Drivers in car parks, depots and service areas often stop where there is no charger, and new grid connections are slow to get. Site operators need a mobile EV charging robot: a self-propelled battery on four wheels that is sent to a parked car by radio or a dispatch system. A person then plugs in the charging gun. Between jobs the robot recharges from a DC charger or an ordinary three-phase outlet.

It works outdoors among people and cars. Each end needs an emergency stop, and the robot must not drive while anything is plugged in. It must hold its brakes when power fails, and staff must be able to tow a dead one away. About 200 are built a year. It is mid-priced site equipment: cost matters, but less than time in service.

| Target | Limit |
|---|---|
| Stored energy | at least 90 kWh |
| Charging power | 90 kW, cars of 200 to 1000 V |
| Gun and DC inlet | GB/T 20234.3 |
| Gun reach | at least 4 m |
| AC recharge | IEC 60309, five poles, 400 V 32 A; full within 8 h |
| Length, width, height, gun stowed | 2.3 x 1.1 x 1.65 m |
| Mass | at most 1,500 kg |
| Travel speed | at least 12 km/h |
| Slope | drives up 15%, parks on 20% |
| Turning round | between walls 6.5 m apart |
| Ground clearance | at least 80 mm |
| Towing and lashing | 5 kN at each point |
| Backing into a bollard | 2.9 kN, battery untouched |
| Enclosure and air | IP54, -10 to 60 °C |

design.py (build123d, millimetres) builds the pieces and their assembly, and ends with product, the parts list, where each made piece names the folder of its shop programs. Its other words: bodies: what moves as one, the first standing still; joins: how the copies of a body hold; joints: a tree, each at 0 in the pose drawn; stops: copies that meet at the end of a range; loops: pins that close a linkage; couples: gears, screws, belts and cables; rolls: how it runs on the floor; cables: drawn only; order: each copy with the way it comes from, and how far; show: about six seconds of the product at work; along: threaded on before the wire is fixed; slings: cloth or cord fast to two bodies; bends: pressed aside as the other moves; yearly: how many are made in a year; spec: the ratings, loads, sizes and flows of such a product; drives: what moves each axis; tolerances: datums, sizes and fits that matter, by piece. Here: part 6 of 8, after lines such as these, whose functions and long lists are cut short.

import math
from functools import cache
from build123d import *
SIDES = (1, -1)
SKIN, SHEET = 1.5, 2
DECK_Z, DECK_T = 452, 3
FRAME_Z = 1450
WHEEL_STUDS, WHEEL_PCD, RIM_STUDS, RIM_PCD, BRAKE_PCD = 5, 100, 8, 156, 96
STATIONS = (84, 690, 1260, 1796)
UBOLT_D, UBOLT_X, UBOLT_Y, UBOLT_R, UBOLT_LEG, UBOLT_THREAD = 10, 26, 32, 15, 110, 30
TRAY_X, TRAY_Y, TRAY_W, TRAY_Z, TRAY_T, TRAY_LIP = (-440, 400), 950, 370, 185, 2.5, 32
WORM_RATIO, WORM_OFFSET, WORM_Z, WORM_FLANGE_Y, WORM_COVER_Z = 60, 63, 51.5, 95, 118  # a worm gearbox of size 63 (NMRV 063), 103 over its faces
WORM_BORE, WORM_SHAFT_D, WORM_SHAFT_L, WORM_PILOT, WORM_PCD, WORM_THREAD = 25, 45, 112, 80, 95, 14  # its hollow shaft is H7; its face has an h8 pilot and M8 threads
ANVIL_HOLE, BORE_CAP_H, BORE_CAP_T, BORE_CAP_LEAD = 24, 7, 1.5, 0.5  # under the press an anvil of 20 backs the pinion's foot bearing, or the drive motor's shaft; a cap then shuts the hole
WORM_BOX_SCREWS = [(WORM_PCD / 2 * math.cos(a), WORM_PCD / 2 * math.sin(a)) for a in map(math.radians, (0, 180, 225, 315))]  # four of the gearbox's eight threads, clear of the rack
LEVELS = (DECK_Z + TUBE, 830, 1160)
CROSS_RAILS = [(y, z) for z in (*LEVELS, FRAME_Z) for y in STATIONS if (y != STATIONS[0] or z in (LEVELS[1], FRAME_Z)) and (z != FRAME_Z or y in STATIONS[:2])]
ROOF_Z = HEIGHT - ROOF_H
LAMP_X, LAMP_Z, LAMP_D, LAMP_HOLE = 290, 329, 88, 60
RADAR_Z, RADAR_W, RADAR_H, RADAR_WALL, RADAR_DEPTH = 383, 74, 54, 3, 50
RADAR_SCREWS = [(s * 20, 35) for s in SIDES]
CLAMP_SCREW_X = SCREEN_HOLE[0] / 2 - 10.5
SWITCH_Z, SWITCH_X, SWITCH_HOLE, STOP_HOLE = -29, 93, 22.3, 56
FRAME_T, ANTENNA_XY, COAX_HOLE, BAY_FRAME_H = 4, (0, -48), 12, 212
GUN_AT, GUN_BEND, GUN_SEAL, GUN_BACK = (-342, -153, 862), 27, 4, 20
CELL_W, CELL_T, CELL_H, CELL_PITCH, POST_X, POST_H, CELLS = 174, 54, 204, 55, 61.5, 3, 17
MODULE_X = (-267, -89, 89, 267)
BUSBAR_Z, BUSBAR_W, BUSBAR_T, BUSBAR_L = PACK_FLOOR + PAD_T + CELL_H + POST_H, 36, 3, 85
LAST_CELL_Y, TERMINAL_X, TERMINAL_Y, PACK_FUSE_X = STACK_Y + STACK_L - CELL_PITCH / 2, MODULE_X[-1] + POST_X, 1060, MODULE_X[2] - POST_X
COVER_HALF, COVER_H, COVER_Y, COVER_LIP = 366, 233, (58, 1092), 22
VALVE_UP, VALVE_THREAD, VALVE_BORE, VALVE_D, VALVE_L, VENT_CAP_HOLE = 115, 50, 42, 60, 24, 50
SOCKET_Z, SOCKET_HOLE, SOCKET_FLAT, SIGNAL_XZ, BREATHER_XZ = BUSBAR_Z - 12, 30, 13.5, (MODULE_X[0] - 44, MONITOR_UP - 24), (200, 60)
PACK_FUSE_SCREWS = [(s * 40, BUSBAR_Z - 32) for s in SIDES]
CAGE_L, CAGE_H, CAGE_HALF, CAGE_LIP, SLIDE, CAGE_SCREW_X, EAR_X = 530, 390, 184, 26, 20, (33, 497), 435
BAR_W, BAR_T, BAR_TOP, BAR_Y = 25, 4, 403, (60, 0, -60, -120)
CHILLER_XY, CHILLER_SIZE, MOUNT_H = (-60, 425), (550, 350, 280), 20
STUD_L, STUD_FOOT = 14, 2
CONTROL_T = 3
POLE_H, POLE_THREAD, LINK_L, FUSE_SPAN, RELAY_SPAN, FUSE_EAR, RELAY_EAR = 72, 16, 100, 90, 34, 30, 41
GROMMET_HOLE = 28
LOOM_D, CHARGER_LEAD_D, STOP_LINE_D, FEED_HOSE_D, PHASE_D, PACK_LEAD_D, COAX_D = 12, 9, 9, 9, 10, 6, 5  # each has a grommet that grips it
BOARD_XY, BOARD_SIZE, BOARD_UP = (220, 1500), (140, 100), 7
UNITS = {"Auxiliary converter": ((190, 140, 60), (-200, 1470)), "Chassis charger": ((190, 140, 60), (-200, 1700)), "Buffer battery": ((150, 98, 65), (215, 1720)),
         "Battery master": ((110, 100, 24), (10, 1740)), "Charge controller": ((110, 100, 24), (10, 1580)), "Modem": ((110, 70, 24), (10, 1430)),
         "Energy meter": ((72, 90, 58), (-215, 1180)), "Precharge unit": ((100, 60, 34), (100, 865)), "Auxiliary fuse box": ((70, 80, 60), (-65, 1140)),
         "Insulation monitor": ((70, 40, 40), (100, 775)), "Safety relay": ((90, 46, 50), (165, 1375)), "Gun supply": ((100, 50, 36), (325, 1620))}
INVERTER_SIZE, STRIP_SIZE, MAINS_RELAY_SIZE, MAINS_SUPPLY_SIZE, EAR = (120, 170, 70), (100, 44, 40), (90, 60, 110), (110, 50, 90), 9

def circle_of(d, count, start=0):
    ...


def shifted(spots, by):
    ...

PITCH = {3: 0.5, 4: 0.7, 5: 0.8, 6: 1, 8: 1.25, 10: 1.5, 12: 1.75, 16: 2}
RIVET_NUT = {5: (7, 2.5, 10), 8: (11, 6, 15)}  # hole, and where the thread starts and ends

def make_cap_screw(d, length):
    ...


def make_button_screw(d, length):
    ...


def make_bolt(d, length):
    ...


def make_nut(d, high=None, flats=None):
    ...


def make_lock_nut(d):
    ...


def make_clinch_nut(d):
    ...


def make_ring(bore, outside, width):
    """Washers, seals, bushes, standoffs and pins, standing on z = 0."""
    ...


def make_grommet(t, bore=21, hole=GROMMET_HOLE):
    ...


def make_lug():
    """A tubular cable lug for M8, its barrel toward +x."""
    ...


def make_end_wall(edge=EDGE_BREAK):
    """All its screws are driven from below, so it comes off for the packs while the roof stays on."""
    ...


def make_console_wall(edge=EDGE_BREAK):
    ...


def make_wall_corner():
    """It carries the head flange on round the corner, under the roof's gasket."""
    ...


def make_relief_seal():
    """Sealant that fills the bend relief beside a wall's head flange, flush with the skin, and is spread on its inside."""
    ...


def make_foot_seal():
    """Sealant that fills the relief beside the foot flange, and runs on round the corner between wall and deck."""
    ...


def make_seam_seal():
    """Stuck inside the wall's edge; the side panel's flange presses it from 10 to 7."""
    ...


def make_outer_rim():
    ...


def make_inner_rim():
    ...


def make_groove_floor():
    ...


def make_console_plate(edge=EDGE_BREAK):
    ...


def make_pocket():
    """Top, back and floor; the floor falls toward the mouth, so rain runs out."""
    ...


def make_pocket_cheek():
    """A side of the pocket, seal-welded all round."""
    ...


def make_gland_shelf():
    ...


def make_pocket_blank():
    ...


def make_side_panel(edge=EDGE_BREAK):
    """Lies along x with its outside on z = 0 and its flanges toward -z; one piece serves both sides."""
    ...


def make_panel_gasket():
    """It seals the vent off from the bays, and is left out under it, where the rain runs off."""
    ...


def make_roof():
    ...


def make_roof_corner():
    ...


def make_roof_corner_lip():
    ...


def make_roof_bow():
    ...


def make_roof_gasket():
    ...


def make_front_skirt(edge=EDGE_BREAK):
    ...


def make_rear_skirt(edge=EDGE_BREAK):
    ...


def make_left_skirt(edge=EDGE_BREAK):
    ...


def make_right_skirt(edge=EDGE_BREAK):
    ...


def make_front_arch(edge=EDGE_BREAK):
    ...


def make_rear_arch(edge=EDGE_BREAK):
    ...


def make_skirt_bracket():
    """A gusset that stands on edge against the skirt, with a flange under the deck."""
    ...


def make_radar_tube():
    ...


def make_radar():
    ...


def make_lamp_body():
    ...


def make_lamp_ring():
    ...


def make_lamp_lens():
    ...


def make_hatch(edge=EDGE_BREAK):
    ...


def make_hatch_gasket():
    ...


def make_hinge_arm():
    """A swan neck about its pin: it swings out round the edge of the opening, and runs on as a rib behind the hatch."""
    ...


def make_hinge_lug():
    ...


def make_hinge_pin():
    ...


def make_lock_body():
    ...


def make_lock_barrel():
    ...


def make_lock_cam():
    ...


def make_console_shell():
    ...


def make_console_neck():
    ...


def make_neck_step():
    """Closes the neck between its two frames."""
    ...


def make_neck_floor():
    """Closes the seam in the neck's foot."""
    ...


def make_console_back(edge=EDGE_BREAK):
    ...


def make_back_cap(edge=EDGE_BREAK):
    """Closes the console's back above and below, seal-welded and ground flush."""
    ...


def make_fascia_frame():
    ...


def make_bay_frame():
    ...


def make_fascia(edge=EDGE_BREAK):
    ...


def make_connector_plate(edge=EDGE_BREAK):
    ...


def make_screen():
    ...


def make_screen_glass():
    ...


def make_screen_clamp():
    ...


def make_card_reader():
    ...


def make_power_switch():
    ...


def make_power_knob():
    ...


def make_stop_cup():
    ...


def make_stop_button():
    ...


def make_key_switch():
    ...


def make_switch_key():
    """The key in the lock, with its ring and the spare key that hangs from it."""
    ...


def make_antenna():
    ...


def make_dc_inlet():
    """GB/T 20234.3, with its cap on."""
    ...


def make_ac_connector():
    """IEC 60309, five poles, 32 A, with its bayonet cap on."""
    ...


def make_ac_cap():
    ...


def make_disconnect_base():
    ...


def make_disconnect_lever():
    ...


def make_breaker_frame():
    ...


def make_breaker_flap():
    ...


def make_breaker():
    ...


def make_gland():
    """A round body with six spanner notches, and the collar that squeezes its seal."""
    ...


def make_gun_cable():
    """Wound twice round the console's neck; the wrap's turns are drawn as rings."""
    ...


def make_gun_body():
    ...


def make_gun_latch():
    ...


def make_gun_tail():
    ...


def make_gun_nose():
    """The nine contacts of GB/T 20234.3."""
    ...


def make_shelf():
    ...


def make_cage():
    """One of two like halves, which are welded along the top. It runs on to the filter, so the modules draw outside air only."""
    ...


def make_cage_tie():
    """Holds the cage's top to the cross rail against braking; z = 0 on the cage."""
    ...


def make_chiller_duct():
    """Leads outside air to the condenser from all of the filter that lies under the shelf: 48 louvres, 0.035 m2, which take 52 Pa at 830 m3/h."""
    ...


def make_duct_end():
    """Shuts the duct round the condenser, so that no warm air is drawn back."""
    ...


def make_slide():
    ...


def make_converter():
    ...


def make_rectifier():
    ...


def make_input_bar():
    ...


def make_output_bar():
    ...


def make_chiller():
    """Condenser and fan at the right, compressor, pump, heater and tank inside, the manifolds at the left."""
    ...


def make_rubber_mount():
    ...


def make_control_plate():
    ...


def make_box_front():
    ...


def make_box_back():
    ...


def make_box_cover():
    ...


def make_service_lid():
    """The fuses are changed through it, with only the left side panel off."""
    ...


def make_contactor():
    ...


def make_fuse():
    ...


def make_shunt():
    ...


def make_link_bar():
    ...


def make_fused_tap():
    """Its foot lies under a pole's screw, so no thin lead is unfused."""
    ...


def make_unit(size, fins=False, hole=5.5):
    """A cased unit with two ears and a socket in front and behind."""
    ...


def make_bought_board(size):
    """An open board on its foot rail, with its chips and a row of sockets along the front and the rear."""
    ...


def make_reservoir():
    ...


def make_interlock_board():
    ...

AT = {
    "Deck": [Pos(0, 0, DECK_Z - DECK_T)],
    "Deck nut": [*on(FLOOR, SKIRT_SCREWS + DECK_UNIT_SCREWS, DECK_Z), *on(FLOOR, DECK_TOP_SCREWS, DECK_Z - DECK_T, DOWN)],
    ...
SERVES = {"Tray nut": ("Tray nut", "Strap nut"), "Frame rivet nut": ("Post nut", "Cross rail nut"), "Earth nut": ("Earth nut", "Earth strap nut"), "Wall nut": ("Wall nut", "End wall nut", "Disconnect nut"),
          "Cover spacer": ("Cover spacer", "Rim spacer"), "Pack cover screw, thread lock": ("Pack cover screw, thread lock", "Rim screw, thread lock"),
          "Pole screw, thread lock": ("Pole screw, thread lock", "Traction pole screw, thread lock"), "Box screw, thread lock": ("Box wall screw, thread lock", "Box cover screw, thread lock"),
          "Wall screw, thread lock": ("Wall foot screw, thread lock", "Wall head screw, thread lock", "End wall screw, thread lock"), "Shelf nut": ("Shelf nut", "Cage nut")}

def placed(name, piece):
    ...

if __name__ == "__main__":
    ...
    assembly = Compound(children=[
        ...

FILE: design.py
        *placed("Pack screw, thread lock", make_cap_screw(10, 25)),  # Pack screw, thread lock
        *placed("Chiller", make_chiller()),  # Chiller
        *placed("Chiller mount", make_rubber_mount()),  # Chiller mount
        *placed("Chiller nut", make_lock_nut(6)),  # Chiller nut
        *placed("Chiller duct", make_chiller_duct()),  # Chiller duct
        *placed("Duct end", make_duct_end()),  # Duct end
        *placed("Duct screw, thread lock", make_cap_screw(6, 10)),  # Duct screw, thread lock
        *placed("Brake fluid reservoir", make_reservoir()),  # Brake fluid reservoir
        *placed("Reservoir screw", make_cap_screw(6, 12)),  # Reservoir screw
        *placed("Converter shelf", make_shelf()),  # Converter shelf
        *placed("Shelf screw, thread lock", make_button_screw(5, 12)),  # Shelf screw, thread lock
        *placed("Shelf nut", make_clinch_nut(5)),  # Shelf nut
        *placed("Converter cage", make_cage()),  # Converter cage
        *placed("Cage screw, thread lock", make_button_screw(5, 10)),  # Cage screw, thread lock
        *placed("Cage tie", make_cage_tie()),  # Cage tie
        *placed("Cage tie screw, thread lock", make_button_screw(5, 8)),  # Cage tie screw, thread lock
        *placed("Slide rail", make_slide()),  # Slide rail
        *placed("Rectifier", make_rectifier()),  # Rectifier
        *placed("DC converter", make_converter()),  # DC converter
        *placed("Converter screw, thread lock", make_button_screw(5, 12)),  # Converter screw, thread lock
        *placed("Output bar", make_output_bar()),  # Output bar
        *placed("Input bar", make_input_bar()),  # Input bar
        *placed("Bar screw, thread lock", make_cap_screw(6, 14)),  # Bar screw, thread lock
        *placed("Bar lug", make_lug()),  # Bar lug
        *placed("Lug screw, thread lock", make_cap_screw(8, 16)),  # Lug screw, thread lock
        *placed("Lug nut", make_nut(8)),  # Lug nut
        *placed("Earth stud", make_ring(0, 6, 16)),  # Earth stud
        *placed("Earth nut", make_nut(6)),  # Earth nut
        *placed("Terminal strip", make_unit(STRIP_SIZE)),  # Terminal strip
        *placed("Mains contactor", make_unit(MAINS_RELAY_SIZE)),  # Mains contactor
        *placed("Mains supply", make_unit(MAINS_SUPPLY_SIZE, True)),  # Mains supply
        *placed("Strip screw", make_button_screw(5, 10)),  # Strip screw
        *placed("Control plate", make_control_plate()),  # Control plate
        *placed("Control plate nut", make_clinch_nut(5)),  # Control plate nut
        *placed("Control plate screw, thread lock", make_button_screw(5, 12)),  # Control plate screw, thread lock
        *placed("Contactor", make_contactor()),  # Contactor
        *placed("Fuse", make_fuse()),  # Fuse
        *placed("Gun fuse", make_fuse()),  # Gun fuse
        *placed("Shunt", make_shunt()),  # Shunt
        *placed("Switchgear screw", make_button_screw(5, 10)),  # Switchgear screw
        *placed("Link bar", make_link_bar()),  # Link bar
        *placed("Box lug", make_lug()),  # Box lug
        *placed("Tap fuse", make_fused_tap()),  # Tap fuse
        *placed("Pole screw, thread lock", make_cap_screw(8, 16)),  # Pole screw, thread lock
        *placed("Auxiliary converter", make_unit(UNITS["Auxiliary converter"][0], True)),  # Auxiliary converter
        *placed("Chassis charger", make_unit(UNITS["Chassis charger"][0], True)),  # Chassis charger
        *placed("Buffer battery", make_unit(UNITS["Buffer battery"][0])),  # Buffer battery
        *placed("Battery master", make_bought_board(UNITS["Battery master"][0])),  # Battery master
        *placed("Charge controller", make_bought_board(UNITS["Charge controller"][0])),  # Charge controller
        *placed("Modem", make_bought_board(UNITS["Modem"][0])),  # Modem
        *placed("Energy meter", make_unit(UNITS["Energy meter"][0])),  # Energy meter
        *placed("Precharge unit", make_unit(UNITS["Precharge unit"][0], True)),  # Precharge unit
        *placed("Auxiliary fuse box", make_unit(UNITS["Auxiliary fuse box"][0])),  # Auxiliary fuse box
        *placed("Insulation monitor", make_unit(UNITS["Insulation monitor"][0])),  # Insulation monitor
        *placed("Safety relay", make_unit(UNITS["Safety relay"][0])),  # Safety relay
        *placed("Gun supply", make_unit(UNITS["Gun supply"][0], True)),  # Gun supply
        *placed("Unit screw", make_button_screw(5, 8)),  # Unit screw
        *placed("Board standoff", make_ring(3, 4.2, BOARD_UP + CONTROL_T)),  # Board standoff
        *placed("Interlock board", make_interlock_board()),  # Interlock board
        *placed("Board screw", make_button_screw(3, 6)),  # Board screw
        *placed("Box front", make_box_front()),  # Box front
        *placed("Box back", make_box_back()),  # Box back
        *placed("Box grommet", make_grommet(SHEET)),  # Box grommet
        *placed("Box screw, thread lock", make_button_screw(5, 8)),  # Box screw, thread lock
        *placed("Box cover", make_box_cover()),  # Box cover
        *placed("Service nut", make_clinch_nut(5)),  # Service nut
        *placed("Service lid", make_service_lid()),  # Service lid
        *placed("Service screw, thread lock", make_button_screw(5, 10)),  # Service screw, thread lock
        *placed("Console wall", make_console_wall()),  # Console wall
        *placed("End wall", make_end_wall()),  # End wall
        *placed("Wall nut", make_clinch_nut(5)),  # Wall nut
        *placed("Wall screw, thread lock", make_button_screw(5, 10)),  # Wall screw, thread lock
        *placed("Wall corner plate", make_wall_corner()),  # Wall corner plate
        *placed("Relief seal", make_relief_seal()),  # Relief seal
        *placed("Foot seal", make_foot_seal()),  # Foot seal
        *placed("Seam seal", make_seam_seal()),  # Seam seal
        *placed("Outer groove rim", make_outer_rim()),  # Outer groove rim
        *placed("Inner groove rim", make_inner_rim()),  # Inner groove rim
        *placed("Groove floor", make_groove_floor()),  # Groove floor
        *placed("Console plate", make_console_plate()),  # Console plate
        *placed("Gun pocket", make_pocket()),  # Gun pocket
        *placed("Pocket cheek", make_pocket_cheek()),  # Pocket cheek
        *placed("Pocket nut", make_clinch_nut(3)),  # Pocket nut
        *placed("Gland shelf", make_gland_shelf()),  # Gland shelf
        *placed("Pocket blank", make_pocket_blank()),  # Pocket blank
        *placed("Blank screw, thread lock", make_button_screw(3, 6)),  # Blank screw, thread lock
        *placed("Cable gland", make_gland()),  # Cable gland
        *placed("Gland nut", make_nut(50, 8, 58)),  # Gland nut
        *placed("Service disconnect", make_disconnect_base()),  # Service disconnect
        *placed("Disconnect lever", make_disconnect_lever()),  # Disconnect lever
        *placed("Disconnect screw", make_button_screw(5, 16)),  # Disconnect screw
        *placed("Breaker frame", make_breaker_frame()),  # Breaker frame
        *placed("Breaker flap", make_breaker_flap()),  # Breaker flap
        *placed("Breaker", make_breaker()),  # Breaker
        *placed("Breaker nut", make_clinch_nut(4)),  # Breaker nut
        *placed("Breaker screw", make_button_screw(4, 16)),  # Breaker screw
        *placed("Console back", make_console_back()),  # Console back
        *placed("Back cap", make_back_cap()),  # Back cap
        *placed("Console nut", make_clinch_nut(5)),  # Console nut
        *placed("Console screw, thread lock", make_button_screw(5, 10)),  # Console screw, thread lock
        *placed("Console neck", make_console_neck()),  # Console neck
        *placed("Neck step", make_neck_step()),  # Neck step
        *placed("Neck floor", make_neck_floor()),  # Neck floor
        *placed("Antenna grommet", make_grommet(SHEET, COAX_D, COAX_HOLE)),  # Antenna grommet
        *placed("Fascia frame", make_fascia_frame()),  # Fascia frame
        *placed("Bay frame", make_bay_frame()),  # Bay frame
        *placed("Console shell", make_console_shell()),  # Console shell
        *placed("Fascia", make_fascia()),  # Fascia
        *placed("Fascia stud", make_ring(0, 4, 16)),  # Fascia stud
        *placed("Fascia nut", make_lock_nut(4)),  # Fascia nut
        *placed("Touch screen", make_screen()),  # Touch screen
        *placed("Screen glass", make_screen_glass()),  # Screen glass
        *placed("Screen clamp", make_screen_clamp()),  # Screen clamp
        *placed("Clamp screw", make_button_screw(4, 8)),  # Clamp screw
        *placed("Card reader", make_card_reader()),  # Card reader
        *placed("Power switch", make_power_switch()),  # Power switch
        *placed("Power knob", make_power_knob()),  # Power knob
        *placed("Emergency stop", make_stop_cup()),  # Emergency stop
        *placed("Stop button", make_stop_button()),  # Stop button
        *placed("Stop nut", make_nut(STOP_HOLE, 5, 61)),  # Stop nut
        *placed("Key switch", make_key_switch()),  # Key switch
        *placed("Switch key", make_switch_key()),  # Switch key
        *placed("Switch nut", make_nut(22, 5, 28)),  # Switch nut
        *placed("Antenna", make_antenna()),  # Antenna
        *placed("Antenna nut", make_nut(12, 4, 17)),  # Antenna nut
        *placed("Connector plate", make_connector_plate()),  # Connector plate
        *placed("Connector plate screw", make_button_screw(4, 12)),  # Connector plate screw
        *placed("Connector nut", make_clinch_nut(5)),  # Connector nut
        *placed("DC inlet", make_dc_inlet()),  # DC inlet
        *placed("Inlet screw", make_button_screw(5, 10)),  # Inlet screw
        *placed("AC connector", make_ac_connector()),  # AC connector
        *placed("AC cap", make_ac_cap()),  # AC cap
        *placed("AC screw", make_button_screw(5, 12)),  # AC screw
        *placed("Gun cable", make_gun_cable()),  # Gun cable
        *placed("Gun tail", make_gun_tail()),  # Gun tail
        *placed("Gun body", make_gun_body()),  # Gun body
        *placed("Gun latch", make_gun_latch()),  # Gun latch
        *placed("Gun seal", make_ring(0, 73, GUN_SEAL)),  # Gun seal
        *placed("Gun nose", make_gun_nose()),  # Gun nose
        *placed("Roof", make_roof()),  # Roof
        *placed("Roof corner", make_roof_corner()),  # Roof corner
        *placed("Roof corner lip", make_roof_corner_lip()),  # Roof corner lip
        *placed("Roof bow", make_roof_bow()),  # Roof bow
        *placed("Roof gasket", make_roof_gasket()),  # Roof gasket
        *placed("Roof nut", make_clinch_nut(5)),  # Roof nut
        *placed("Roof spacer", make_ring(5.3, 10, ROOF_Z - FRAME_Z)),  # Roof spacer
        *placed("Roof screw", make_cap_screw(5, 16)),  # Roof screw
        *placed("Side panel", make_side_panel()),  # Side panel
        *placed("Panel gasket", make_panel_gasket()),  # Panel gasket
        *placed("Panel screw", make_button_screw(8, 20)),  # Panel screw
        *placed("Front skirt", make_front_skirt()),  # Front skirt
        *placed("Rear skirt", make_rear_skirt()),  # Rear skirt
        *placed("Right skirt", make_right_skirt()),  # Right skirt
        *placed("Left skirt", make_left_skirt()),  # Left skirt
        *placed("Front arch flange", make_front_arch()),  # Front arch flange
        *placed("Rear arch flange", make_rear_arch()),  # Rear arch flange
        *placed("Skirt bracket", make_skirt_bracket()),  # Skirt bracket
        *placed("Skirt screw, thread lock", make_bolt(6, 10)),  # Skirt screw, thread lock

        *placed("Radar pocket", make_radar_tube()),  # Radar pocket
        *placed("Obstacle radar", make_radar()),  # Obstacle radar
        *placed("Radar screw, thread lock", make_button_screw(4, 10)),  # Radar screw, thread lock
        *placed("Lamp body", make_lamp_body()),  # Lamp body
        *placed("Lamp ring", make_lamp_ring()),  # Lamp ring
        *placed("Lamp lens", make_lamp_lens()),  # Lamp lens
        *placed("Lamp nut", make_nut(LAMP_HOLE, 8, 70)),  # Lamp nut
        *placed("Hatch", make_hatch()),  # Hatch
        *placed("Hatch gasket", make_hatch_gasket()),  # Hatch gasket
        *placed("Hinge arm", make_hinge_arm()),  # Hinge arm
        *placed("Hinge lug", make_hinge_lug()),  # Hinge lug
        *placed("Hinge pin", make_hinge_pin()),  # Hinge pin
        *placed("Hinge clip", make_ring(5, 11, 0.7)),  # Hinge clip
        *placed("Hatch lock", make_lock_body()),  # Hatch lock
        *placed("Lock barrel", make_lock_barrel()),  # Lock barrel
        *placed("Lock cam", make_lock_cam()),  # Lock cam
        *placed("Cam washer", make_ring(4.3, 12, 1)),  # Cam washer
        *placed("Cam screw, thread lock", make_button_screw(4, 8)),  # Cam screw, thread lock
        *placed("Lock nut", make_nut(19, 4, 22)),  # Lock nut
    ])


# ---------------------------------------------------------------- the product

S235, S355, DC01, DX51, C45 = "mild steel S235", "structural steel S355", "steel DC01", "galvanised steel DX51D", "steel C45"
CRMO, MNCR, BRONZE = "alloy steel 42CrMo4", "case-hardening steel 16MnCr5", "phosphor bronze"
AL6061, AL5052, AL1050 = "aluminium 6061-T6", "aluminium 5052-H32", "aluminium 1050-H14"
LIGHT, DARK, GREY, BLACK, GLOSS = "#d3d4d0 paint", "#4a4d53 paint", "#a9acae paint", "#202124 paint", "#0e0e10 paint"
STEEL, ZINC, ALUMINIUM, TIN, RUBBER, PLASTIC, ORANGE, BOARD = "steel", "zinc steel", "aluminium", "copper", "black rubber", "black plastic", "#e2601f plastic", "#1f6b3a plastic"
DRIVE_MOTOR = "permanent-magnet motor 48 V 3 kW, 12 N m rated, 40 N m peak, up to 3100 rpm, with encoder and thermistor"
SERVO = "servo motor 48 V 400 W, 1.27 N m rated, 3.8 N m peak, 3000 rpm, with encoder"
WORM_UNIT, DIFFERENTIAL = "worm gearbox size 63, 60:1, 130 N m rated output, hollow shaft 25", "bevel planetary differential gearbox, 800 N m"
DISCONNECT, BREAKER_BOX = "manual service disconnect 1000 V 350 A with interlock", "circuit breaker 400 V 32 A, four poles, in an IP67 window"
SCREEN_UNIT, POWER_UNIT, KEY_UNIT = "7 inch touch screen 24 V 7 W", "rotary power switch 24 V 40 A", "key switch 24 V 5 A with keys"
STOP_UNIT, AC_UNIT = "recessed twist-release emergency stop button, two opening contacts, 24 V 10 A", "panel connector IEC 60309, 5 poles, 400 V 32 A, with a switch that the plug opens, IP67"
RELEASE = "hand release of the parking brake: a self-locking screw that draws a Bowden cable, 2 N m"
GUN, LAMP = "DC charging gun GB/T 20234.3, 1000 V 200 A, with lock and two Pt1000", "LED lamp with blue ring, 24 V 10 W"


def made(material, finish):
    return {"material": material, "finish": finish}


def standard(name):
    return {"bought": name}


def stainless(name):
    return {"bought": name, "finish": "stainless"}


def unit(name, finish, grams, *threads, **more):
    return {"bought": name, "finish": finish, "grams": grams, **({"threads": list(threads)} if threads else {}), **more}


def male(d, start, end, pitch=None):
    """A thread between two points, or between two heights on the z axis."""
    start, end = (p if isinstance(p, tuple) else (0, 0, p) for p in (start, end))
    return {"male": True, "d": d, "pitch": pitch or PITCH[d], "from": start, "to": end}


def female(d, start, end, pitch=None):
    return {**male(d, start, end, pitch), "male": False}


def contacts(span):
    return [female(8, (0, s * span / 2, POLE_H), (0, s * span / 2, POLE_H - POLE_THREAD)) for s in SIDES]


def module_threads(posts):
    return [*(female(6, (-12, y, 40), (0, y, 40)) for y in posts), *(female(5, (EAR_X, s * CAGE_HALF, 40), (EAR_X, s * (CAGE_HALF - 14), 40)) for s in SIDES)]


def flush_nut(d):
    hole, start, end = RIVET_NUT[d]
    return unit(f"rivet nut M{d}, small head", ZINC, 0.1 * d * d - 1, female(d, -start, -end))


def panel_nut(d, high, pitch=1.5):
    return unit(f"panel nut M{d} x {pitch}", PLASTIC, d / 4, female(d, 0, high, pitch))


def grommet(t, cable=None, hole=GROMMET_HOLE):
    kind = f"sealing grommet IP67 for a cable of {cable}," if cable else "grommet"
    return unit(f"{kind} for a hole of {hole} in a wall of {t}", RUBBER, hole / 7, material="rubber EPDM")


def seal(size, grams=12):
    return unit(f"NBR shaft seal {size}", RUBBER, grams, material="rubber NBR")


def sealant(finish, grams):
    return unit("polyurethane seam sealant", finish, grams, material="rubber")


def key(size, grams):
    return unit(f"parallel key DIN 6885 A {size}", STEEL, grams, material=C45)


PIECES = {
    "Deck": made(S235, BLACK),
    "Deck nut": standard("CLINCH M6"),
    "Bearer": made(S235, BLACK),
    "Chassis rail": made(S235, BLACK),
    "Tow eye": made(S235, BLACK),
    "Bumper beam": made(S235, BLACK),
    "Splash guard": made(S235, BLACK),
    "Rail nut": flush_nut(8),
    "Spring hanger": made(S235, BLACK),
    "Shackle": made(S235, ZINC),
    "Shackle bush": unit("rubber-bonded steel bush 12 x 24 x 40, inner sleeve 46", STEEL, 75),
    "Leaf spring": unit("leaf spring, four leaves 40 x 6, 440 between the eyes, with bushes and centre bolt", BLACK, 2900, material="spring steel"),
    "Spring bolt": unit("hexagon bolt ISO 4014 M12 x 65, 8.8", ZINC, 72, male(12, -35, -65)),
    "Shackle bolt": unit("hexagon bolt ISO 4014 M12 x 75, 8.8", ZINC, 81, male(12, -45, -75)),
    "Spring nut": standard("ISO7040 M12"),
    "Spring plate": made(S235, ZINC),
    "U-bolt": {**made("bolt steel 23MnB4", ZINC), "threads": [male(UBOLT_D, (0, s * UBOLT_Y, UBOLT_LEG - UBOLT_THREAD), (0, s * UBOLT_Y, UBOLT_LEG)) for s in SIDES]},
    "U-bolt nut": standard("ISO7040 M10"),
    "Bump block": made(S235, BLACK),
    "Block nut": flush_nut(8),
    "Bump stop": unit("rubber buffer 32 x 27, 80 Shore A, with M8 stud", RUBBER, 42, male(8, 0, -18)),
    "Battery tray": made(S235, BLACK),
    "Tray nut": standard("CLINCH M6"),
    "Tray screw, thread lock": standard("ISO4017 M8x20"),
    "Traction battery": unit("LFP traction battery 51.2 V 80 Ah, IP67, with sealed plugs, protection board, thermistor, 250 A fuse and a heating film of 200 W with thermostat and thermal fuse", "#24303f plastic", 35000),
    "Battery strap": made(DX51, ZINC),
    "Strap pad": unit("self-adhesive EPDM strip 40 x 280 x 3.5", RUBBER, 45, material="rubber EPDM"),
    "Strap screw, thread lock": standard("ISO4017 M6x10"),
    "Tray grommet": grommet(TRAY_T, PHASE_D),
    "Motor inverter": unit("motor inverter 48 V 250 A peak, CAN, with safe torque off and a sealed terminal cover, IP67", ALUMINIUM, 2100),
    "Traction contactor": unit("sealed DC contactor 250 A with mirror contact, coil 24 V, IP67", PLASTIC, 430, *contacts(RELAY_SPAN)),
    "Traction lug": unit("tubular cable lug M8", TIN, 30, material="copper"),
    "Terminal boot": unit("silicone terminal boot for an M8 lug, packed with dielectric grease", "#c0281e rubber", 9, material="silicone"),
    "Tray floor screw, thread lock": standard("ISO4762 M6x12"),
    "Vehicle controller": unit("vehicle controller with yaw and tilt sensor and brake outputs, 24 V 8 W, CAN 2.0B, IP67", ALUMINIUM, 600),
    "Steering driver": unit("servo driver 48 V 30 A peak, CAN, with safe torque off, IP67", ALUMINIUM, 550),
    "Brake actuator": unit("electro-hydraulic master cylinder for a remote reservoir, 48 V 150 W, 80 bar", ALUMINIUM, 3100),
    "Parking brake actuator": unit("spring-applied parking brake cable puller, 1500 N, released by a motor 48 V 100 W and held off by a magnet 24 V 8 W, with an eye and a switch for a hand release", ALUMINIUM, 2800),
    "Chassis fuse box": unit("sealed holder with bolt-down fuses 58 V: 35 A, 10 A and 5 A on the battery's bar, 40 A on the switched bar, and a negative bar, IP67", PLASTIC, 240),
    "Drive precharge unit": unit("precharge relay 60 V with a PTC resistor of 22 ohm, coil 24 V, IP67", PLASTIC, 120),
    "Stop junction box": unit("passive junction box for two stop channels, five keyed sockets, IP67", "#e3c51c plastic", 110),
    "Brake release": unit(RELEASE, ALUMINIUM, 320),
    "Release knob": unit(RELEASE, "#c0281e plastic", 30),
    "Reversing sounder": unit("reversing sounder 24 V 3 W, 87 dB, with a through socket, IP67", PLASTIC, 140),
    "Deck unit screw, thread lock": standard("ISO4762 M6x10"),
    "Deck grommet": grommet(DECK_T, CHARGER_LEAD_D),
    "Loom grommet": grommet(DECK_T, LOOM_D),
    "Tyre": unit("tyre 4.00-8, 10 ply, with tube, 390 x 110", "#1d1d1f rubber", 4600, material="rubber NR"),
    "Inner rim half": unit("split rim 3.00-8, inner half with eight studs", GLOSS, 2200, *(male(8, (*p, 0), (*p, 12.5)) for p in circle_of(RIM_PCD, RIM_STUDS, 10)), material=S235),
    "Outer rim half": unit("split rim 3.00-8, outer half", GLOSS, 1600, material=S235),
    "Rim nut": standard("DIN1587 M8"),
    "Wheel stud": unit("knurled wheel stud M12 x 36", ZINC, 42, male(12, 10, 36)),
    "Wheel nut": standard("DIN1587 M12"),
    "Brake drum": unit("brake drum 160 x 40", BLACK, 1700, material="cast iron"),
    "Drum brake": unit("drum brake 160 x 35, 550 N m: back plate, shoes, wheel cylinder and parking lever", BLACK, 1550, material=S235),
    "Brake screw, thread lock": standard("ISO4762 M8x12"),
    "Hub cap": unit("grease cap 47", GLOSS, 35, material=DC01),
    "Front hub": made(C45, "blackened steel"),
    "Hub seal": seal("35 x 52 x 7"),
    "Inner hub cone": unit("taper roller bearing 30205", STEEL, 60),
    "Inner hub cup": unit("taper roller bearing 30205", STEEL, 90),
    "Outer hub cone": unit("taper roller bearing 30204", STEEL, 35),
    "Outer hub cup": unit("taper roller bearing 30204", STEEL, 85),
    "Spindle washer": standard("ISO7089 M16"),
    "Spindle nut": unit("castle nut DIN 937 M16", ZINC, 23, female(16, 0, 7)),
    "Spindle pin": unit("spring pin ISO 8752 4 x 26", STEEL, 2, material="spring steel"),
    "Front beam": made(S355, BLACK),
    "Beam sleeve": made(S235, BLACK),
    "Stop block": made(S235, BLACK),
    "Kingpin boss": made(S355, BLACK),
    "Kingpin bush": made(BRONZE, "bronze"),
    "Thrust race": unit("thrust ball bearing 51104", STEEL, 14),
    "Thrust bearing": unit("thrust ball bearing 51104", STEEL, 24),
    "Kingpin": made(CRMO, STEEL),
    "Kingpin nut": standard("ISO7040 M16"),
    "Grease nipple": unit("grease nipple DIN 71412 M6", ZINC, 3, male(6, 0, -5)),
    "Knuckle plate": made(S355, BLACK),
    "Knuckle lug": made(S355, BLACK),
    "Steering arm": made(S355, BLACK),
    "Spindle": made(S355, STEEL),
    "Stop bolt": standard("ISO4017 M8x20"),
    "Stop bolt nut": standard("ISO4032 M8"),
    "Rack housing": made(AL6061, ALUMINIUM),
    "Housing bolt, thread lock": standard("ISO4017 M10x70"),
    "Rack bush": made(BRONZE, "bronze"),
    "Rack boot": unit("steering rack boot, cuffs 28 and 22, 35 to 155 long", RUBBER, 22, material="rubber CR", flexible=True),
    "Large boot clip": unit("stepless ear clip 31", "stainless", 4, material="stainless steel 304"),
    "Small boot clip": unit("stepless ear clip 25", "stainless", 3, material="stainless steel 304"),
    "Rack": made(CRMO, STEEL),
    "Steering pinion": made(MNCR, STEEL),
    "Pinion key": key("8 x 7 x 50", 21),
    "Pinion foot bearing inner": standard("BEARING 6203"),
    "Pinion foot bearing outer": standard("BEARING 6203"),
    "Pinion top bearing inner": standard("BEARING 6005"),
    "Pinion top bearing outer": standard("BEARING 6005"),
    "Pinion circlip": unit("circlip DIN 472 47 x 1.75", "blackened steel", 7, material="spring steel", flexible=True),
    "Bore cap": unit(f"NBR bore sealing cap {ANVIL_HOLE} x {BORE_CAP_H}", RUBBER, 5, material="rubber NBR"),
    "Worm gear case": unit(WORM_UNIT, "#3c62a8 paint", 3700, *(female(8, (*p, 0), (*p, WORM_THREAD)) for p in WORM_BOX_SCREWS), *(female(4, (x, 0, WORM_COVER_Z), (x, 0, WORM_COVER_Z - 10)) for x in (-27, 27)),
                           *(female(5, (x, WORM_FLANGE_Y, z), (x, WORM_FLANGE_Y - 8, z)) for x, z in shifted(circle_of(70, 4, 45), (WORM_OFFSET, WORM_Z)))),
    "Worm wheel": unit(WORM_UNIT, "bronze", 2000),
    "Worm": unit(WORM_UNIT, STEEL, 500),
    "Worm case screw, thread lock": standard("ISO4762 M8x100"),
    "Steering motor stator": unit(SERVO, BLACK, 950),
    "Steering motor rotor": unit(SERVO, STEEL, 350),
    "Steering motor screw, thread lock": standard("ISO4762 M5x12"),
    "Sensor magnet": standard("MAGNET 6x3"),
    "Steering angle encoder": unit("absolute magnetic angle encoder, multi-turn, 24 V, CAN", PLASTIC, 40),
    "Encoder screw": standard("ISO4762 M4x10"),
    "Tie rod": made("free-cutting steel 11SMnPb30", ZINC),
    "Rod end": unit("sealed rod end bearing M10, ISO 12240-4", ZINC, 45, male(10, (16, 0, 0), (48, 0, 0))),
    "Rod end ball": unit("sealed rod end bearing M10, ISO 12240-4", STEEL, 15),
    "Tie rod nut": standard("ISO4035 M10"),
    "Rack screw, thread lock": standard("ISO4762 M10x30"),
    "Arm screw": standard("ISO4762 M10x40"),
    "Arm nut": standard("ISO7040 M10"),
    "Right gear case": made(AL6061, ALUMINIUM),
    "Left gear case": made(AL6061, ALUMINIUM),
    "Case dowel": standard("ISO2338 6x20"),
    "Case screw, thread lock": standard("ISO4762 M6x80"),
    "Drain plug": unit("magnetic drain plug M10", ZINC, 12, male(10, 0, -10)),
    "Breather": unit("filler plug with breather M10", "brass", 12, male(10, 0, -10)),
    "Drive motor stator": unit(DRIVE_MOTOR, ALUMINIUM, 9500),
    "Drive motor rotor": unit(DRIVE_MOTOR, STEEL, 3900, female(6, -46.5, -30)),
    "Motor screw, thread lock": standard("ISO4762 M6x130"),
    "Motor key": key("6 x 6 x 20", 5),
    "Motor pinion": made(MNCR, STEEL),
    "Pinion washer": unit("washer ISO 7094 M6", ZINC, 5),
    "Pinion screw, thread lock": standard("ISO4762 M6x16"),
    "Layshaft": made(MNCR, STEEL),
    "Lay gear": made(MNCR, STEEL),
    "Lay key": key("8 x 7 x 28", 11),
    "Lay spacer": made(C45, STEEL),
    "Lay bearing inner": standard("BEARING 6204"),
    "Lay bearing outer": standard("BEARING 6204"),
    "Final gear": made(MNCR, STEEL),
    "Final gear screw, thread lock": standard("ISO4762 M8x30"),
    "Differential cage": unit(DIFFERENTIAL, "cast iron", 2300),
    "Side gear": unit(DIFFERENTIAL, STEEL, 230),
    "Differential bearing inner": unit("ball bearing 6207", STEEL, 100),
    "Differential bearing outer": unit("ball bearing 6207", STEEL, 190),
    "Axle flange": made(S355, BLACK),
    "Axle seal": seal("28 x 40 x 7", 10),
    "Flange screw, thread lock": standard("ISO4762 M8x25"),
    "Right axle tube": made(S355, BLACK),
    "Left axle tube": made(S355, BLACK),
    "Bearing housing": made(S355, BLACK),
    "Right half-shaft": made(CRMO, STEEL),
    "Left half-shaft": made(CRMO, STEEL),
    "Wheel bearing inner": unit("ball bearing 6306-2RS", STEEL, 120),
    "Wheel bearing outer": unit("ball bearing 6306-2RS", STEEL, 230),
    "Hub key": key("8 x 7 x 50", 21),
    "Rear hub": made(C45, "blackened steel"),
    "Hub washer": unit("washer DIN 7349 M16", ZINC, 48),
    "Hub nut": standard("ISO7040 M16"),
    "Sill": made(S235, GREY),
    "Top rail": made(S235, GREY),
    "Post": made(S235, GREY),
    "Cross rail": made(S355, GREY),
    "End rail": made(S235, GREY),
    "Runner": made(S235, GREY),
    "Runner nut": unit("weld nut DIN 929 M10", STEEL, 10, female(10, 0, 8), material=S235),
    "Pack stop": made(S235, GREY),
    "Middle runner": made(S235, GREY),
    "Rivet nut": unit("rivet nut M8, flat head", ZINC, 7, female(8, -4, -15)),
    "Frame rivet nut": flush_nut(5),
    "Weld stud": unit("earthing weld stud M6 x 12 with a flange of 14", "copper", 5, male(6, STUD_FOOT, STUD_L), material=S235),
    "Loom tie": unit("adhesive saddle with cable tie", PLASTIC, 3, material="PA6"),
    "Charger lead tie": unit("adhesive stand-off saddle with cable tie", PLASTIC, 4, material="PA6"),
    "Pack link tie": unit("adhesive saddle with long cable tie", PLASTIC, 4, material="PA6"),
    "Frame screw": standard("ISO4762 M12x25"),
    "Frame nut": standard("ISO7040 M12"),
    "Bulkhead": made(AL5052, ALUMINIUM),
    "Bulkhead screw, thread lock": standard("ISO7380 M5x12"),
    "Bulkhead grommet": grommet(SKIN),
    "Rain baffle": made(AL5052, BLACK),
    "Baffle gasket": unit("self-adhesive EPDM foam tape 28 x 3", "black rubber", 30, material="foam"),
    "Baffle spacer": unit("washer DIN 7349 M5", ZINC, 2.4),
    "Baffle nut": standard("CLINCH M5"),
    "Baffle screw, thread lock": standard("ISO7380 M5x16"),
    "Air filter": unit("washable stainless mesh air filter 440 x 868 x 15", "dark grey plastic", 1300),
    "Filter screw": standard("ISO4762 M5x25"),
    "Fan plate": made(AL5052, ALUMINIUM),
    "Fan nut": standard("CLINCH M4"),
    "Fan": unit("axial fan 200 x 200 x 56, 24 V 24 W", PLASTIC, 900),
    "Fan screw, thread lock": standard("ISO4762 M4x10"),
    "Cold plate": made(AL6061, ALUMINIUM),
    "Cold plate lid": made(AL5052, ALUMINIUM),
    "Lifting lug": made(AL6061, ALUMINIUM),
    "Cover gasket": unit("self-adhesive EPDM foam sheet 3 thick, cut to shape", "black rubber", 55, material="foam"),
    "Cover spacer": unit("spacer sleeve 5.3 x 9 x 2", ALUMINIUM, 0.2, material=AL6061),
    "Coolant elbow": unit("weld-on hose elbow 14", ALUMINIUM, 35, material=AL6061),
    "Thermal pad": unit("insulating heat-conducting adhesive film, 1 mm", "#d9a7b0 plastic", 380),
    "Cell": unit("prismatic LFP cell 3.2 V 230 Ah, 174 x 54 x 207, with spacer pads", "#1f3fb0 plastic", 4140, material="aluminium 3003-H14"),
    "End plate": made("aluminium 6063-T6", ALUMINIUM),
    "Module strap": unit("welded stainless steel band 30 x 0.6 in an insulating sleeve", PLASTIC, 340, material="stainless spring steel 301", flexible=True),
    "Module screw, thread lock": unit("module tie bolt M6 x 200, 10.9", ZINC, 46, male(6, -176, -200)),
    "Cell busbar": made(AL1050, ALUMINIUM),
    "Terminal link": unit("flexible laminated cell connector 36 x 3, aluminium foils of 0.2, with a nickel-faced eye", ALUMINIUM, 30, material=AL1050),
    "Terminal washer": unit("conical spring washer DIN 6796 M8, pressed flat", ZINC, 3),
    "Terminal screw, thread lock": standard("ISO4762 M8x16"),
    "Sense carrier": unit("cell contact carrier for 17 cells with sense foil, 18 fused taps and four thermistors", PLASTIC, 210, material="PC V0"),
    "Module lid": made("PC V0", "clear"),
    "Cell monitor": unit("cell monitor board for 17 cells with balancing, protection and thermistors", BOARD, 45),
    "Monitor screw": standard("ISO4762 M4x12"),
    "Pack panel": made(AL5052, ALUMINIUM),
    "Pack panel nut": standard("CLINCH M5"),
    "Rim gasket": unit("self-adhesive EPDM foam sheet 3 thick, cut to shape", "black rubber", 12, material="foam"),
    "Pack panel screw, thread lock": standard("ISO7380 M5x12"),
    "Pack fuse": unit("housed DC fuse 500 V 350 A, 20 kA", "#e8e4d8 plastic", 380, *(female(8, (s * PACK_FUSE_X, TERMINAL_Y - COVER_Y[1] + SHEET, BUSBAR_Z), (s * PACK_FUSE_X, TERMINAL_Y - COVER_Y[1] + SHEET, BUSBAR_Z - POLE_THREAD)) for s in SIDES),
                      *(female(5, (x, 0, z), (x, -12, z)) for x, z in PACK_FUSE_SCREWS)),
    "Pack fuse screw": standard("ISO7380 M5x10"),
    "Pack socket": unit("keyed battery socket 1000 V 250 A with interlock and an O-ring under its flange, IP67", ORANGE, 110, male(30, 0, -16, 1.5), female(8, (0, BUSBAR_Z - SOCKET_Z, TERMINAL_Y - COVER_Y[1]), (0, 0, TERMINAL_Y - COVER_Y[1]))),
    "Socket nut": panel_nut(30, 6),
    "Pack plug": unit("keyed right-angle battery plug 1000 V 250 A, latching", ORANGE, 130),
    "Pack grommet": grommet(SHEET, PACK_LEAD_D),
    "Pack breather": unit("membrane vent and relief valve M12 x 1.5, IP67", PLASTIC, 3, male(12, 0, -10, 1.5)),
    "Breather nut": panel_nut(12, 4),
    "Burst valve": unit("battery pack burst valve M50 x 1.5 with O-ring, bore 42, opens at 4 kPa, IP67", ALUMINIUM, 70, male(VALVE_THREAD, 0, -12, 1.5)),
    "Valve nut": panel_nut(VALVE_THREAD, 8),
    "Vent sleeve": unit("glass-reinforced silicone hose 58 x 4", "#b4442c rubber", 60, material="silicone"),
    "Vent cap": unit("blow-out plug for a hole of 50 in a wall of 1.5, lets go at 2 kPa", RUBBER, 16, material="rubber EPDM"),
    "Aerosol extinguisher": unit("self-adhesive aerosol fire suppressor 30 g, heat triggered", "red paint", 260),
    "Pack cover": made(AL5052, ALUMINIUM),
    "Cover seal": sealant("grey rubber", 9),
    "Pack cover screw, thread lock": standard("ISO7380 M5x12"),
    "Pack screw, thread lock": standard("ISO4762 M10x25"),
    "Chiller": unit("battery chiller 3 kW with pump, tank, manifolds, a radial fan of 830 m3/h at 250 Pa and a PTC coolant heater of 3 kW with thermostat and thermal fuse, 435 V DC, 1.2 kW cooling", "#b9bcc0 paint", 30000),
    "Chiller mount": unit("rubber mount 25 x 20 with two M6 studs", RUBBER, 30, male(6, 0, -10), male(6, MOUNT_H, MOUNT_H + 12)),
    "Chiller nut": standard("ISO7040 M6"),
    "Chiller duct": made(AL5052, ALUMINIUM),
    "Duct end": made(AL5052, ALUMINIUM),
    "Duct screw, thread lock": standard("ISO4762 M6x10"),
    "Brake fluid reservoir": unit("remote brake fluid reservoir 0.15 l with vented cap", "#e9e6d8 plastic", 220, material="PP"),
    "Reservoir screw": standard("ISO4762 M6x12"),
    "Converter shelf": made(DX51, ZINC),
    "Shelf screw, thread lock": standard("ISO7380 M5x12"),
    "Shelf nut": standard("CLINCH M5"),
    "Converter cage": made(DX51, ZINC),
    "Cage screw, thread lock": standard("ISO7380 M5x10"),
    "Cage tie": made(DX51, ZINC),
    "Cage tie screw, thread lock": standard("ISO7380 M5x8"),
    "Slide rail": made(DX51, ZINC),
    "Rectifier": unit("rectifier module 380 V three-phase in, 200 to 750 V DC out, 20 kW, with fans", "#8d9196 paint", 11000, *module_threads(BAR_Y[2:])),
    "DC converter": unit("isolated DC/DC module 40 kW, 200 to 850 V in, 50 to 1000 V out, with fans", "#8d9196 paint", 18000, *module_threads(BAR_Y)),
    "Converter screw, thread lock": standard("ISO7380 M5x12"),
    "Output bar": made("copper", TIN),
    "Input bar": made("copper", TIN),
    "Bar screw, thread lock": standard("ISO4762 M6x14"),
    "Bar lug": unit("tubular cable lug M8", TIN, 30, material="copper"),
    "Lug screw, thread lock": standard("ISO4762 M8x16"),
    "Lug nut": standard("ISO4032 M8"),
    "Earth stud": standard("STUD M6x16"),
    "Earth nut": standard("ISO4032 M6"),
    "Terminal strip": unit("plug-in terminal strip, 24 ways, 24 V 16 A", "#9a9c9a plastic", 180),
    "Mains contactor": unit("contactor 400 V 40 A, four poles, coil 24 V", "#d8d8d2 plastic", 520),
    "Mains supply": unit("power supply 380 V to 27.4 V, 120 W, with input fuses and an output diode", ALUMINIUM, 650),
    "Strip screw": standard("ISO7380 M5x10"),
    "Control plate": made(AL5052, ALUMINIUM),
    "Control plate nut": standard("CLINCH M5"),
    "Control plate screw, thread lock": standard("ISO7380 M5x12"),
    "Contactor": unit("sealed DC contactor 1000 V 250 A, coil 24 V", PLASTIC, 430, *contacts(RELAY_SPAN)),
    "Fuse": unit("DC fuse 1000 V 315 A on its base", "#e8e4d8 plastic", 520, *contacts(FUSE_SPAN)),
    "Gun fuse": unit("DC fuse 1000 V 250 A on its base", "#e8e4d8 plastic", 520, *contacts(FUSE_SPAN)),
    "Shunt": unit("current shunt 300 A 75 mV on its base", PLASTIC, 330, *contacts(FUSE_SPAN)),
    "Switchgear screw": standard("ISO7380 M5x10"),
    "Link bar": made("copper", TIN),
    "Box lug": unit("tubular cable lug M8", TIN, 30, material="copper"),
    "Tap fuse": unit("fused voltage tap for an M8 screw, with a DC fuse 10 x 38, 1000 V 6 A", "#d8d8d2 plastic", 35),
    "Pole screw, thread lock": standard("ISO4762 M8x16"),
    "Auxiliary converter": unit("isolated DC/DC converter 435 V to 24 V, 400 W, fused, with remote on", ALUMINIUM, 2200),
    "Chassis charger": unit("isolated DC/DC charger 435 V to 54 V, 1.5 kW, fused, with remote on", ALUMINIUM, 2600),
    "Buffer battery": unit("LFP buffer battery 25.6 V 7 Ah with protection board, thermistor, 20 A fuse and a heating film of 20 W with thermostat and thermal fuse", PLASTIC, 1800),
    "Battery master": unit("battery management master board with insulation monitor, 24 V 5 W", BOARD, 160),
    "Charge controller": unit("GB/T 27930 charge controller board for one gun and one inlet, with lock driver, A+/A- relay and a drive-inhibit contact, 24 V 5 W", BOARD, 160),
    "Modem": unit("4G modem board for OCPP 1.6J with remote-control receiver, for an outside antenna, 24 V 4 W", BOARD, 110),
    "Energy meter": unit("DC energy meter 1000 V for two shunts, RS-485", "#d8d8d2 plastic", 300),
    "Precharge unit": unit("precharge relay 1000 V with self-limiting PTC resistors, 50 ohm cold, coil 24 V", "gold", 260),
    "Auxiliary fuse box": unit("holder with six DC fuses 10 x 38, 1000 V: four of 16 A, two of 1 A", "#d8d8d2 plastic", 330),
    "Insulation monitor": unit("insulation monitor for DC chargers, 1000 V, earthed through its foot, 24 V 2 W, RS-485", "#d8d8d2 plastic", 160),
    "Safety relay": unit("two-channel safety relay, three outputs of force-guided contacts 6 A, feedback loop, cross-fault detection, PL e, 24 V 2 W", "#e3c51c plastic", 210),
    "Gun supply": unit("isolated DC/DC converter 24 V to 12 V, 10 A", ALUMINIUM, 420),
    "Unit screw": standard("ISO7380 M5x8"),
    "Board standoff": standard("STANDOFF M3x10"),
    "Interlock board": made("FR4", BOARD),
    "Board screw": standard("ISO7380 M3x6"),
    "Box front": made(DX51, ZINC),
    "Box back": made(DX51, ZINC),
    "Box grommet": grommet(SHEET),
    "Box screw, thread lock": standard("ISO7380 M5x8"),
    "Box cover": made(AL5052, ALUMINIUM),
    "Service nut": standard("CLINCH M5"),
    "Service lid": made(AL5052, ALUMINIUM),
    "Service screw, thread lock": standard("ISO7380 M5x10"),
    "Console wall": made(DC01, LIGHT),
    "End wall": made(DC01, LIGHT),
    "Wall nut": standard("CLINCH M5"),
    "Wall screw, thread lock": standard("ISO7380 M5x10"),
    "Wall corner plate": made(DC01, LIGHT),
    "Relief seal": sealant(LIGHT, 0.1),
    "Foot seal": sealant(LIGHT, 3),
    "Seam seal": unit("self-adhesive EPDM foam strip 12 x 10", "black rubber", 15, material="foam"),
    "Outer groove rim": made(DC01, LIGHT),
    "Inner groove rim": made(DC01, LIGHT),
    "Groove floor": made(DC01, LIGHT),
    "Console plate": made(DC01, LIGHT),
    "Gun pocket": made(DC01, LIGHT),
    "Pocket cheek": made(DC01, LIGHT),
    "Pocket nut": standard("CLINCH M3"),
    "Gland shelf": made(DC01, LIGHT),
    "Pocket blank": made(DC01, LIGHT),
    "Blank screw, thread lock": stainless("ISO7380 M3x6"),
    "Cable gland": unit("cable gland M50 x 1.5 for 30 to 38 mm", PLASTIC, 120, male(50, 0, -16, 1.5)),
    "Gland nut": panel_nut(50, 8),
    "Service disconnect": unit(DISCONNECT, ORANGE, 620),
    "Disconnect lever": unit(DISCONNECT, PLASTIC, 40),
    "Disconnect screw": stainless("ISO7380 M5x16"),
    "Breaker frame": unit(BREAKER_BOX, "#b8babb plastic", 60),
    "Breaker flap": unit(BREAKER_BOX, "clear", 25),
    "Breaker": unit(BREAKER_BOX, "#3d5f8f plastic", 420),
    "Breaker nut": standard("CLINCH M4"),
    "Breaker screw": stainless("ISO7380 M4x16"),
    "Console back": made(DC01, DARK),
    "Back cap": made(DC01, DARK),
    "Console nut": standard("CLINCH M5"),
    "Console screw, thread lock": standard("ISO7380 M5x10"),
    "Console neck": made(DC01, DARK),
    "Neck step": made(DC01, DARK),
    "Neck floor": made(DC01, DARK),
    "Antenna grommet": grommet(SHEET, COAX_D, COAX_HOLE),
    "Fascia frame": made(DC01, DARK),
    "Bay frame": made(DC01, DARK),
    "Console shell": made("ASA", "#4d5157 plastic"),
    "Fascia": made(DC01, "#363943 paint"),
    "Fascia stud": standard("STUD M4x16"),
    "Fascia nut": standard("ISO10511 M4"),
    "Touch screen": unit(SCREEN_UNIT, "#111114 plastic", 700, *(female(4, (s * CLAMP_SCREW_X, 0, -34), (s * CLAMP_SCREW_X, 0, -26)) for s in SIDES)),
    "Screen glass": unit(SCREEN_UNIT, "#5f7079 paint", 60),
    "Screen clamp": unit("panel clamp of the touch screen", ZINC, 35),
    "Clamp screw": standard("ISO7380 M4x8"),
    "Card reader": unit("contactless card reader 13.56 MHz, 24 V 1 W", "#3c3f48 plastic", 45),
    "Power switch": unit(POWER_UNIT, PLASTIC, 60, male(22, 0, -16, 1.5)),
    "Power knob": unit(POWER_UNIT, "#c8282d plastic", 12),
    "Emergency stop": unit(STOP_UNIT, "#2a2c31 plastic", 90, male(STOP_HOLE, 0, -26, 1.5)),
    "Stop button": unit(STOP_UNIT, "#d22b3a plastic", 14),
    "Stop nut": panel_nut(STOP_HOLE, 5),
    "Key switch": unit(KEY_UNIT, "chrome", 80, male(22, 0, -16, 1.5)),
    "Switch key": unit(KEY_UNIT, "#22344f plastic", 20),
    "Switch nut": panel_nut(22, 5),
    "Antenna": unit("puck antenna for 4G and remote control, M12 stud", PLASTIC, 70, male(12, 0, -12, 1.5)),
    "Antenna nut": panel_nut(12, 4),
    "Connector plate": made(DC01, DARK),
    "Connector plate screw": stainless("ISO7380 M4x12"),
    "Connector nut": standard("CLINCH M5"),
    "DC inlet": unit("DC inlet GB/T 20234.3, 1000 V 250 A, with cap", "#141416 plastic", 900),
    "Inlet screw": stainless("ISO7380 M5x10"),
    "AC connector": unit(AC_UNIT, "#ececea plastic", 420),
    "AC cap": unit(AC_UNIT, "#b3303c plastic", 15),
    "AC screw": stainless("ISO7380 M5x12"),
    "Gun cable": unit("DC charging cable 2 x 50 + 25 mm2 with signal cores, 5 m, in a grey spiral wrap", "#9ea2a6 plastic", 10500, material="TPU"),
    "Gun tail": unit(GUN, "#141416 plastic", 120),
    "Gun body": unit(GUN, "#f2f2f0 plastic", 900),
    "Gun latch": unit(GUN, "#141416 plastic", 80),
    "Gun seal": unit(GUN, RUBBER, 10),
    "Gun nose": unit(GUN, "#d5d6d6 plastic", 400),
    "Roof": made(DC01, LIGHT),
    "Roof corner": made(DC01, LIGHT),
    "Roof corner lip": made(DC01, LIGHT),
    "Roof bow": made(DC01, LIGHT),
    "Roof gasket": unit("self-adhesive EPDM foam tape 29 x 7", "black rubber", 140, material="foam"),
    "Roof nut": standard("CLINCH M5"),
    "Roof spacer": unit("spacer sleeve 5.3 x 10 x 5", ZINC, 2),
    "Roof screw": standard("ISO4762 M5x16"),
    "Side panel": made(DC01, LIGHT),
    "Panel gasket": unit("self-adhesive EPDM foam tape 2.4 thick", "black rubber", 30, material="foam"),
    "Panel screw": stainless("ISO7380 M8x20"),
    "Front skirt": made(DC01, DARK),
    "Rear skirt": made(DC01, DARK),
    "Right skirt": made(DC01, DARK),
    "Left skirt": made(DC01, DARK),
    "Front arch flange": made(DC01, DARK),
    "Rear arch flange": made(DC01, DARK),
    "Skirt bracket": made(S235, DARK),
    "Skirt screw, thread lock": standard("ISO4017 M6x10"),
    "Radar pocket": made(S235, DARK),
    "Obstacle radar": unit("obstacle radar 77 GHz, 24 V 3 W, CAN", "#1a1a1f plastic", 110, *(female(4, (*p, -RADAR_H / 2), (*p, 10 - RADAR_H / 2)) for p in RADAR_SCREWS)),
    "Radar screw, thread lock": standard("ISO7380 M4x10"),
    "Lamp body": unit(LAMP, "#1c2660 plastic", 160, male(LAMP_HOLE, 0, -30, 2)),
    "Lamp ring": unit(LAMP, "#1e55f0 plastic", 20),
    "Lamp lens": unit(LAMP, "chrome", 25),
    "Lamp nut": panel_nut(LAMP_HOLE, 8, 2),
    "Hatch": made(DC01, DARK),
    "Hatch gasket": unit("self-adhesive EPDM foam tape 9 x 3", "black rubber", 6, material="foam"),
    "Hinge arm": made(S355, DARK),
    "Hinge lug": made(S355, DARK),
    "Hinge pin": unit("grooved clevis pin 6 x 18", ZINC, 5),
    "Hinge clip": standard("DIN6799 5"),
    "Hatch lock": unit("quarter-turn cam lock 19", "chrome", 30, male(19, 0, -12, 1)),
    "Lock barrel": unit("quarter-turn cam lock 19", "chrome", 14, female(4, -16, -7)),
    "Lock cam": unit("cranked cam 43 x 3 for a square of 8", ZINC, 20),
    "Cam washer": unit("washer ISO 7093 M4", ZINC, 0.8),
    "Cam screw, thread lock": standard("ISO7380 M4x8"),
    "Lock nut": panel_nut(19, 4, 1),
}
for name, piece in PIECES.items():
    if "bought" not in piece:
        piece["folder"] = name.lower().replace(" ", "_").replace("-", "_")


def copies_at(use):
    name, uses = next(((name, uses) for name, uses in SERVES.items() if use in uses), (use, (use,)))
    before = sum(len(AT[other]) for other in uses[:uses.index(use)])
    return [f"{name}-{before + k + 1}" for k in range(len(AT[use]))]


def every(*names):
    return [copy for name in names for copy in copies_at(name)]


def share(k, parts, *names):
    """The copies that belong to the k-th of several like units."""
    return [copy for name in names for copy in every(name)[k * len(AT[name]) // parts:(k + 1) * len(AT[name]) // parts]]


def join(first, second, how):
    """Deals the copies of the longer list out evenly among those of the shorter."""
    first, second = (every(names) if isinstance(names, str) else names for names in (first, second))
    count = max(len(first), len(second))
    return [[first[k * len(first) // count], second[k * len(second) // count], how] for k in range(count)]


def join_all(first, second, how):
    return [[a, b, how] for a in every(first) for b in every(second)]


def cross_rail(y, z):
    return f"Cross rail-{CROSS_RAILS.index((y, z)) + 1}"


WHEEL = ("Tyre", "Inner rim half", "Outer rim half", "Rim nut", "Wheel stud", "Wheel nut", "Brake drum", "Hub cap")
KNUCKLE = ("Knuckle plate", "Knuckle lug", "Steering arm", "Spindle", "Kingpin", "Kingpin nut", "Grease nipple", "Thrust bearing", "Stop bolt", "Stop bolt nut",
           "Inner hub cone", "Outer hub cone", "Spindle washer", "Spindle nut", "Spindle pin", "Arm screw", "Arm nut")
HANDS, HUBS = ("right", "left"), every("Front hub", "Rear hub")
SHAFTS, AXLE_TUBES, CASES = every("Right half-shaft", "Left half-shaft"), every("Right axle tube", "Left axle tube"), every("Right gear case", "Left gear case")
RAILS, POSTS, CELL_NAMES, BALLS = every("Chassis rail"), every("Post"), every("Cell"), every("Rod end ball")
SIDE_SKIRTS, PACK_CELLS = every("Right skirt", "Left skirt"), CELLS * len(MODULE_X)

# Both axles ride 10 up on their leaf springs (about 400 N/mm each) before the bump stops touch; here they stand at their loaded height as part of the frame
BODIES = {
    "frame": ["Deck-1"],
    "differential": every("Differential cage", "Final gear", "Final gear screw, thread lock", "Differential bearing inner"),
    "layshaft": every("Layshaft", "Lay gear", "Lay key", "Lay spacer", "Lay bearing inner"),
    "drive rotor": every("Drive motor rotor", "Motor key", "Motor pinion", "Pinion washer", "Pinion screw, thread lock"),
    "steering pinion": every("Steering pinion", "Pinion key", "Pinion foot bearing inner", "Pinion top bearing inner", "Worm wheel", "Sensor magnet"),
    "steering rotor": every("Worm", "Steering motor rotor"),
    "rack": [*every("Rack", "Small boot clip", "Rack screw, thread lock"), *BALLS[::2]],
    "hatch": every("Hatch", "Hinge arm", "Hinge pin", "Hinge clip", "Hatch lock", "Lock nut", "Hatch gasket"),
    "lock cam": every("Lock barrel", "Lock cam", "Cam washer", "Cam screw, thread lock"),
}
for k, hand in enumerate(HANDS):
    BODIES[f"{hand} tie rod"] = share(k, 2, "Tie rod", "Rod end", "Tie rod nut")
    BODIES[f"{hand} knuckle"] = [*share(k, 2, *KNUCKLE), *share(k, 4, "Drum brake", "Brake screw, thread lock"), BALLS[2 * k + 1]]
    BODIES[f"{hand} front wheel"] = [*share(k, 4, *WHEEL), *share(k, 2, "Front hub", "Hub seal", "Inner hub cup", "Outer hub cup")]
    BODIES[f"{hand} rear wheel"] = [*share(k + 2, 4, *WHEEL), SHAFTS[k], *share(k, 2, "Side gear", "Wheel bearing inner", "Hub key", "Rear hub", "Hub washer", "Hub nut")]

JOINS = [
    # chassis
    *join("Bearer", "Deck", "weld"), *join_all("Bearer", "Chassis rail", "weld"), *join("Spring hanger", RAILS * 2, "weld"), *join("Shackle bush", RAILS * 2, "press"),
    *join("Tow eye", RAILS * 2, "weld"), *join("Bumper beam", every("Tow eye")[2:], "weld"), *join("Splash guard", every("Bearer")[1:3], "weld"),
    *join("Bump block", RAILS * 2, "weld"), *join("Block nut", "Bump block", "crimp"),

    *join("Deck nut", "Deck", "press"), *join("Rail nut", RAILS, "crimp"), *join("Tray nut", "Battery tray", "press"), *join("Strap nut", "Battery strap", "press"), *join("Strap pad", "Battery strap", "glue"),
    *join("Terminal boot", "Traction contactor", "press"),
    *join("Loom tie", every("Bearer")[1::2], "glue"), *join("Charger lead tie", every("Bearer")[2:3], "glue"), *join("Pack link tie", [cross_rail(STATIONS[2], LEVELS[2])], "glue"),
    # wheels, front axle and steering
    *join("Tyre", "Inner rim half", "press"), *join("Wheel stud", HUBS, "press"), *join("Hub cap", HUBS, "press"),
    *(pair for name in ("Hub seal", "Inner hub cup", "Outer hub cup") for pair in join(name, "Front hub", "press")),
    *join(every("Kingpin boss", "Beam sleeve", "Stop block"), "Front beam", "weld"), *join("Spindle pin", "Spindle", "press"), *join("Kingpin bush", "Kingpin boss", "press"),
    *(pair for name in ("Knuckle lug", "Steering arm", "Spindle") for pair in join(name, "Knuckle plate", "weld")),
    *join("Rack bush", "Rack housing", "press"), *join("Rack boot", "Rack bush", "clamp"), *join("Rack boot", "Rack", "clamp"), *join("Large boot clip", "Rack boot", "clamp"), *join("Small boot clip", "Rack boot", "clamp"),
    *(pair for name in ("Pinion foot bearing inner", "Pinion top bearing inner") for pair in join(name, "Steering pinion", "press")),
    *join("Bore cap", every("Rack housing", "Drive motor stator"), "press"), *join("Sensor magnet", "Steering pinion", "glue"),
    *join("Worm", "Steering motor rotor", "press"),  # the motor's shaft slides into the worm and drives it by a key, drawn as a flat
    # rear axle; the joint faces of case, flanges and motor are closed with anaerobic sealant, and the case holds 0.6 l of gear oil
    *join("Case dowel", "Right gear case", "press"), *join("Lay bearing inner", "Layshaft", "press"), *join("Differential bearing inner", "Differential cage", "press"),
    *join("Axle flange", AXLE_TUBES, "weld"), *join("Bearing housing", AXLE_TUBES, "weld"), *join("Axle seal", "Axle flange", "press"),
    *join("Motor pinion", "Drive motor rotor", "press"), *join("Lay gear", "Layshaft", "press"), *join("Wheel bearing inner", SHAFTS, "press"), *join("Rear hub", SHAFTS, "press"),
    # cabinet frame
    *join("Post", "Sill", "weld"), *join("Post", "Top rail", "weld"), *join("End rail", "Top rail", "weld"),
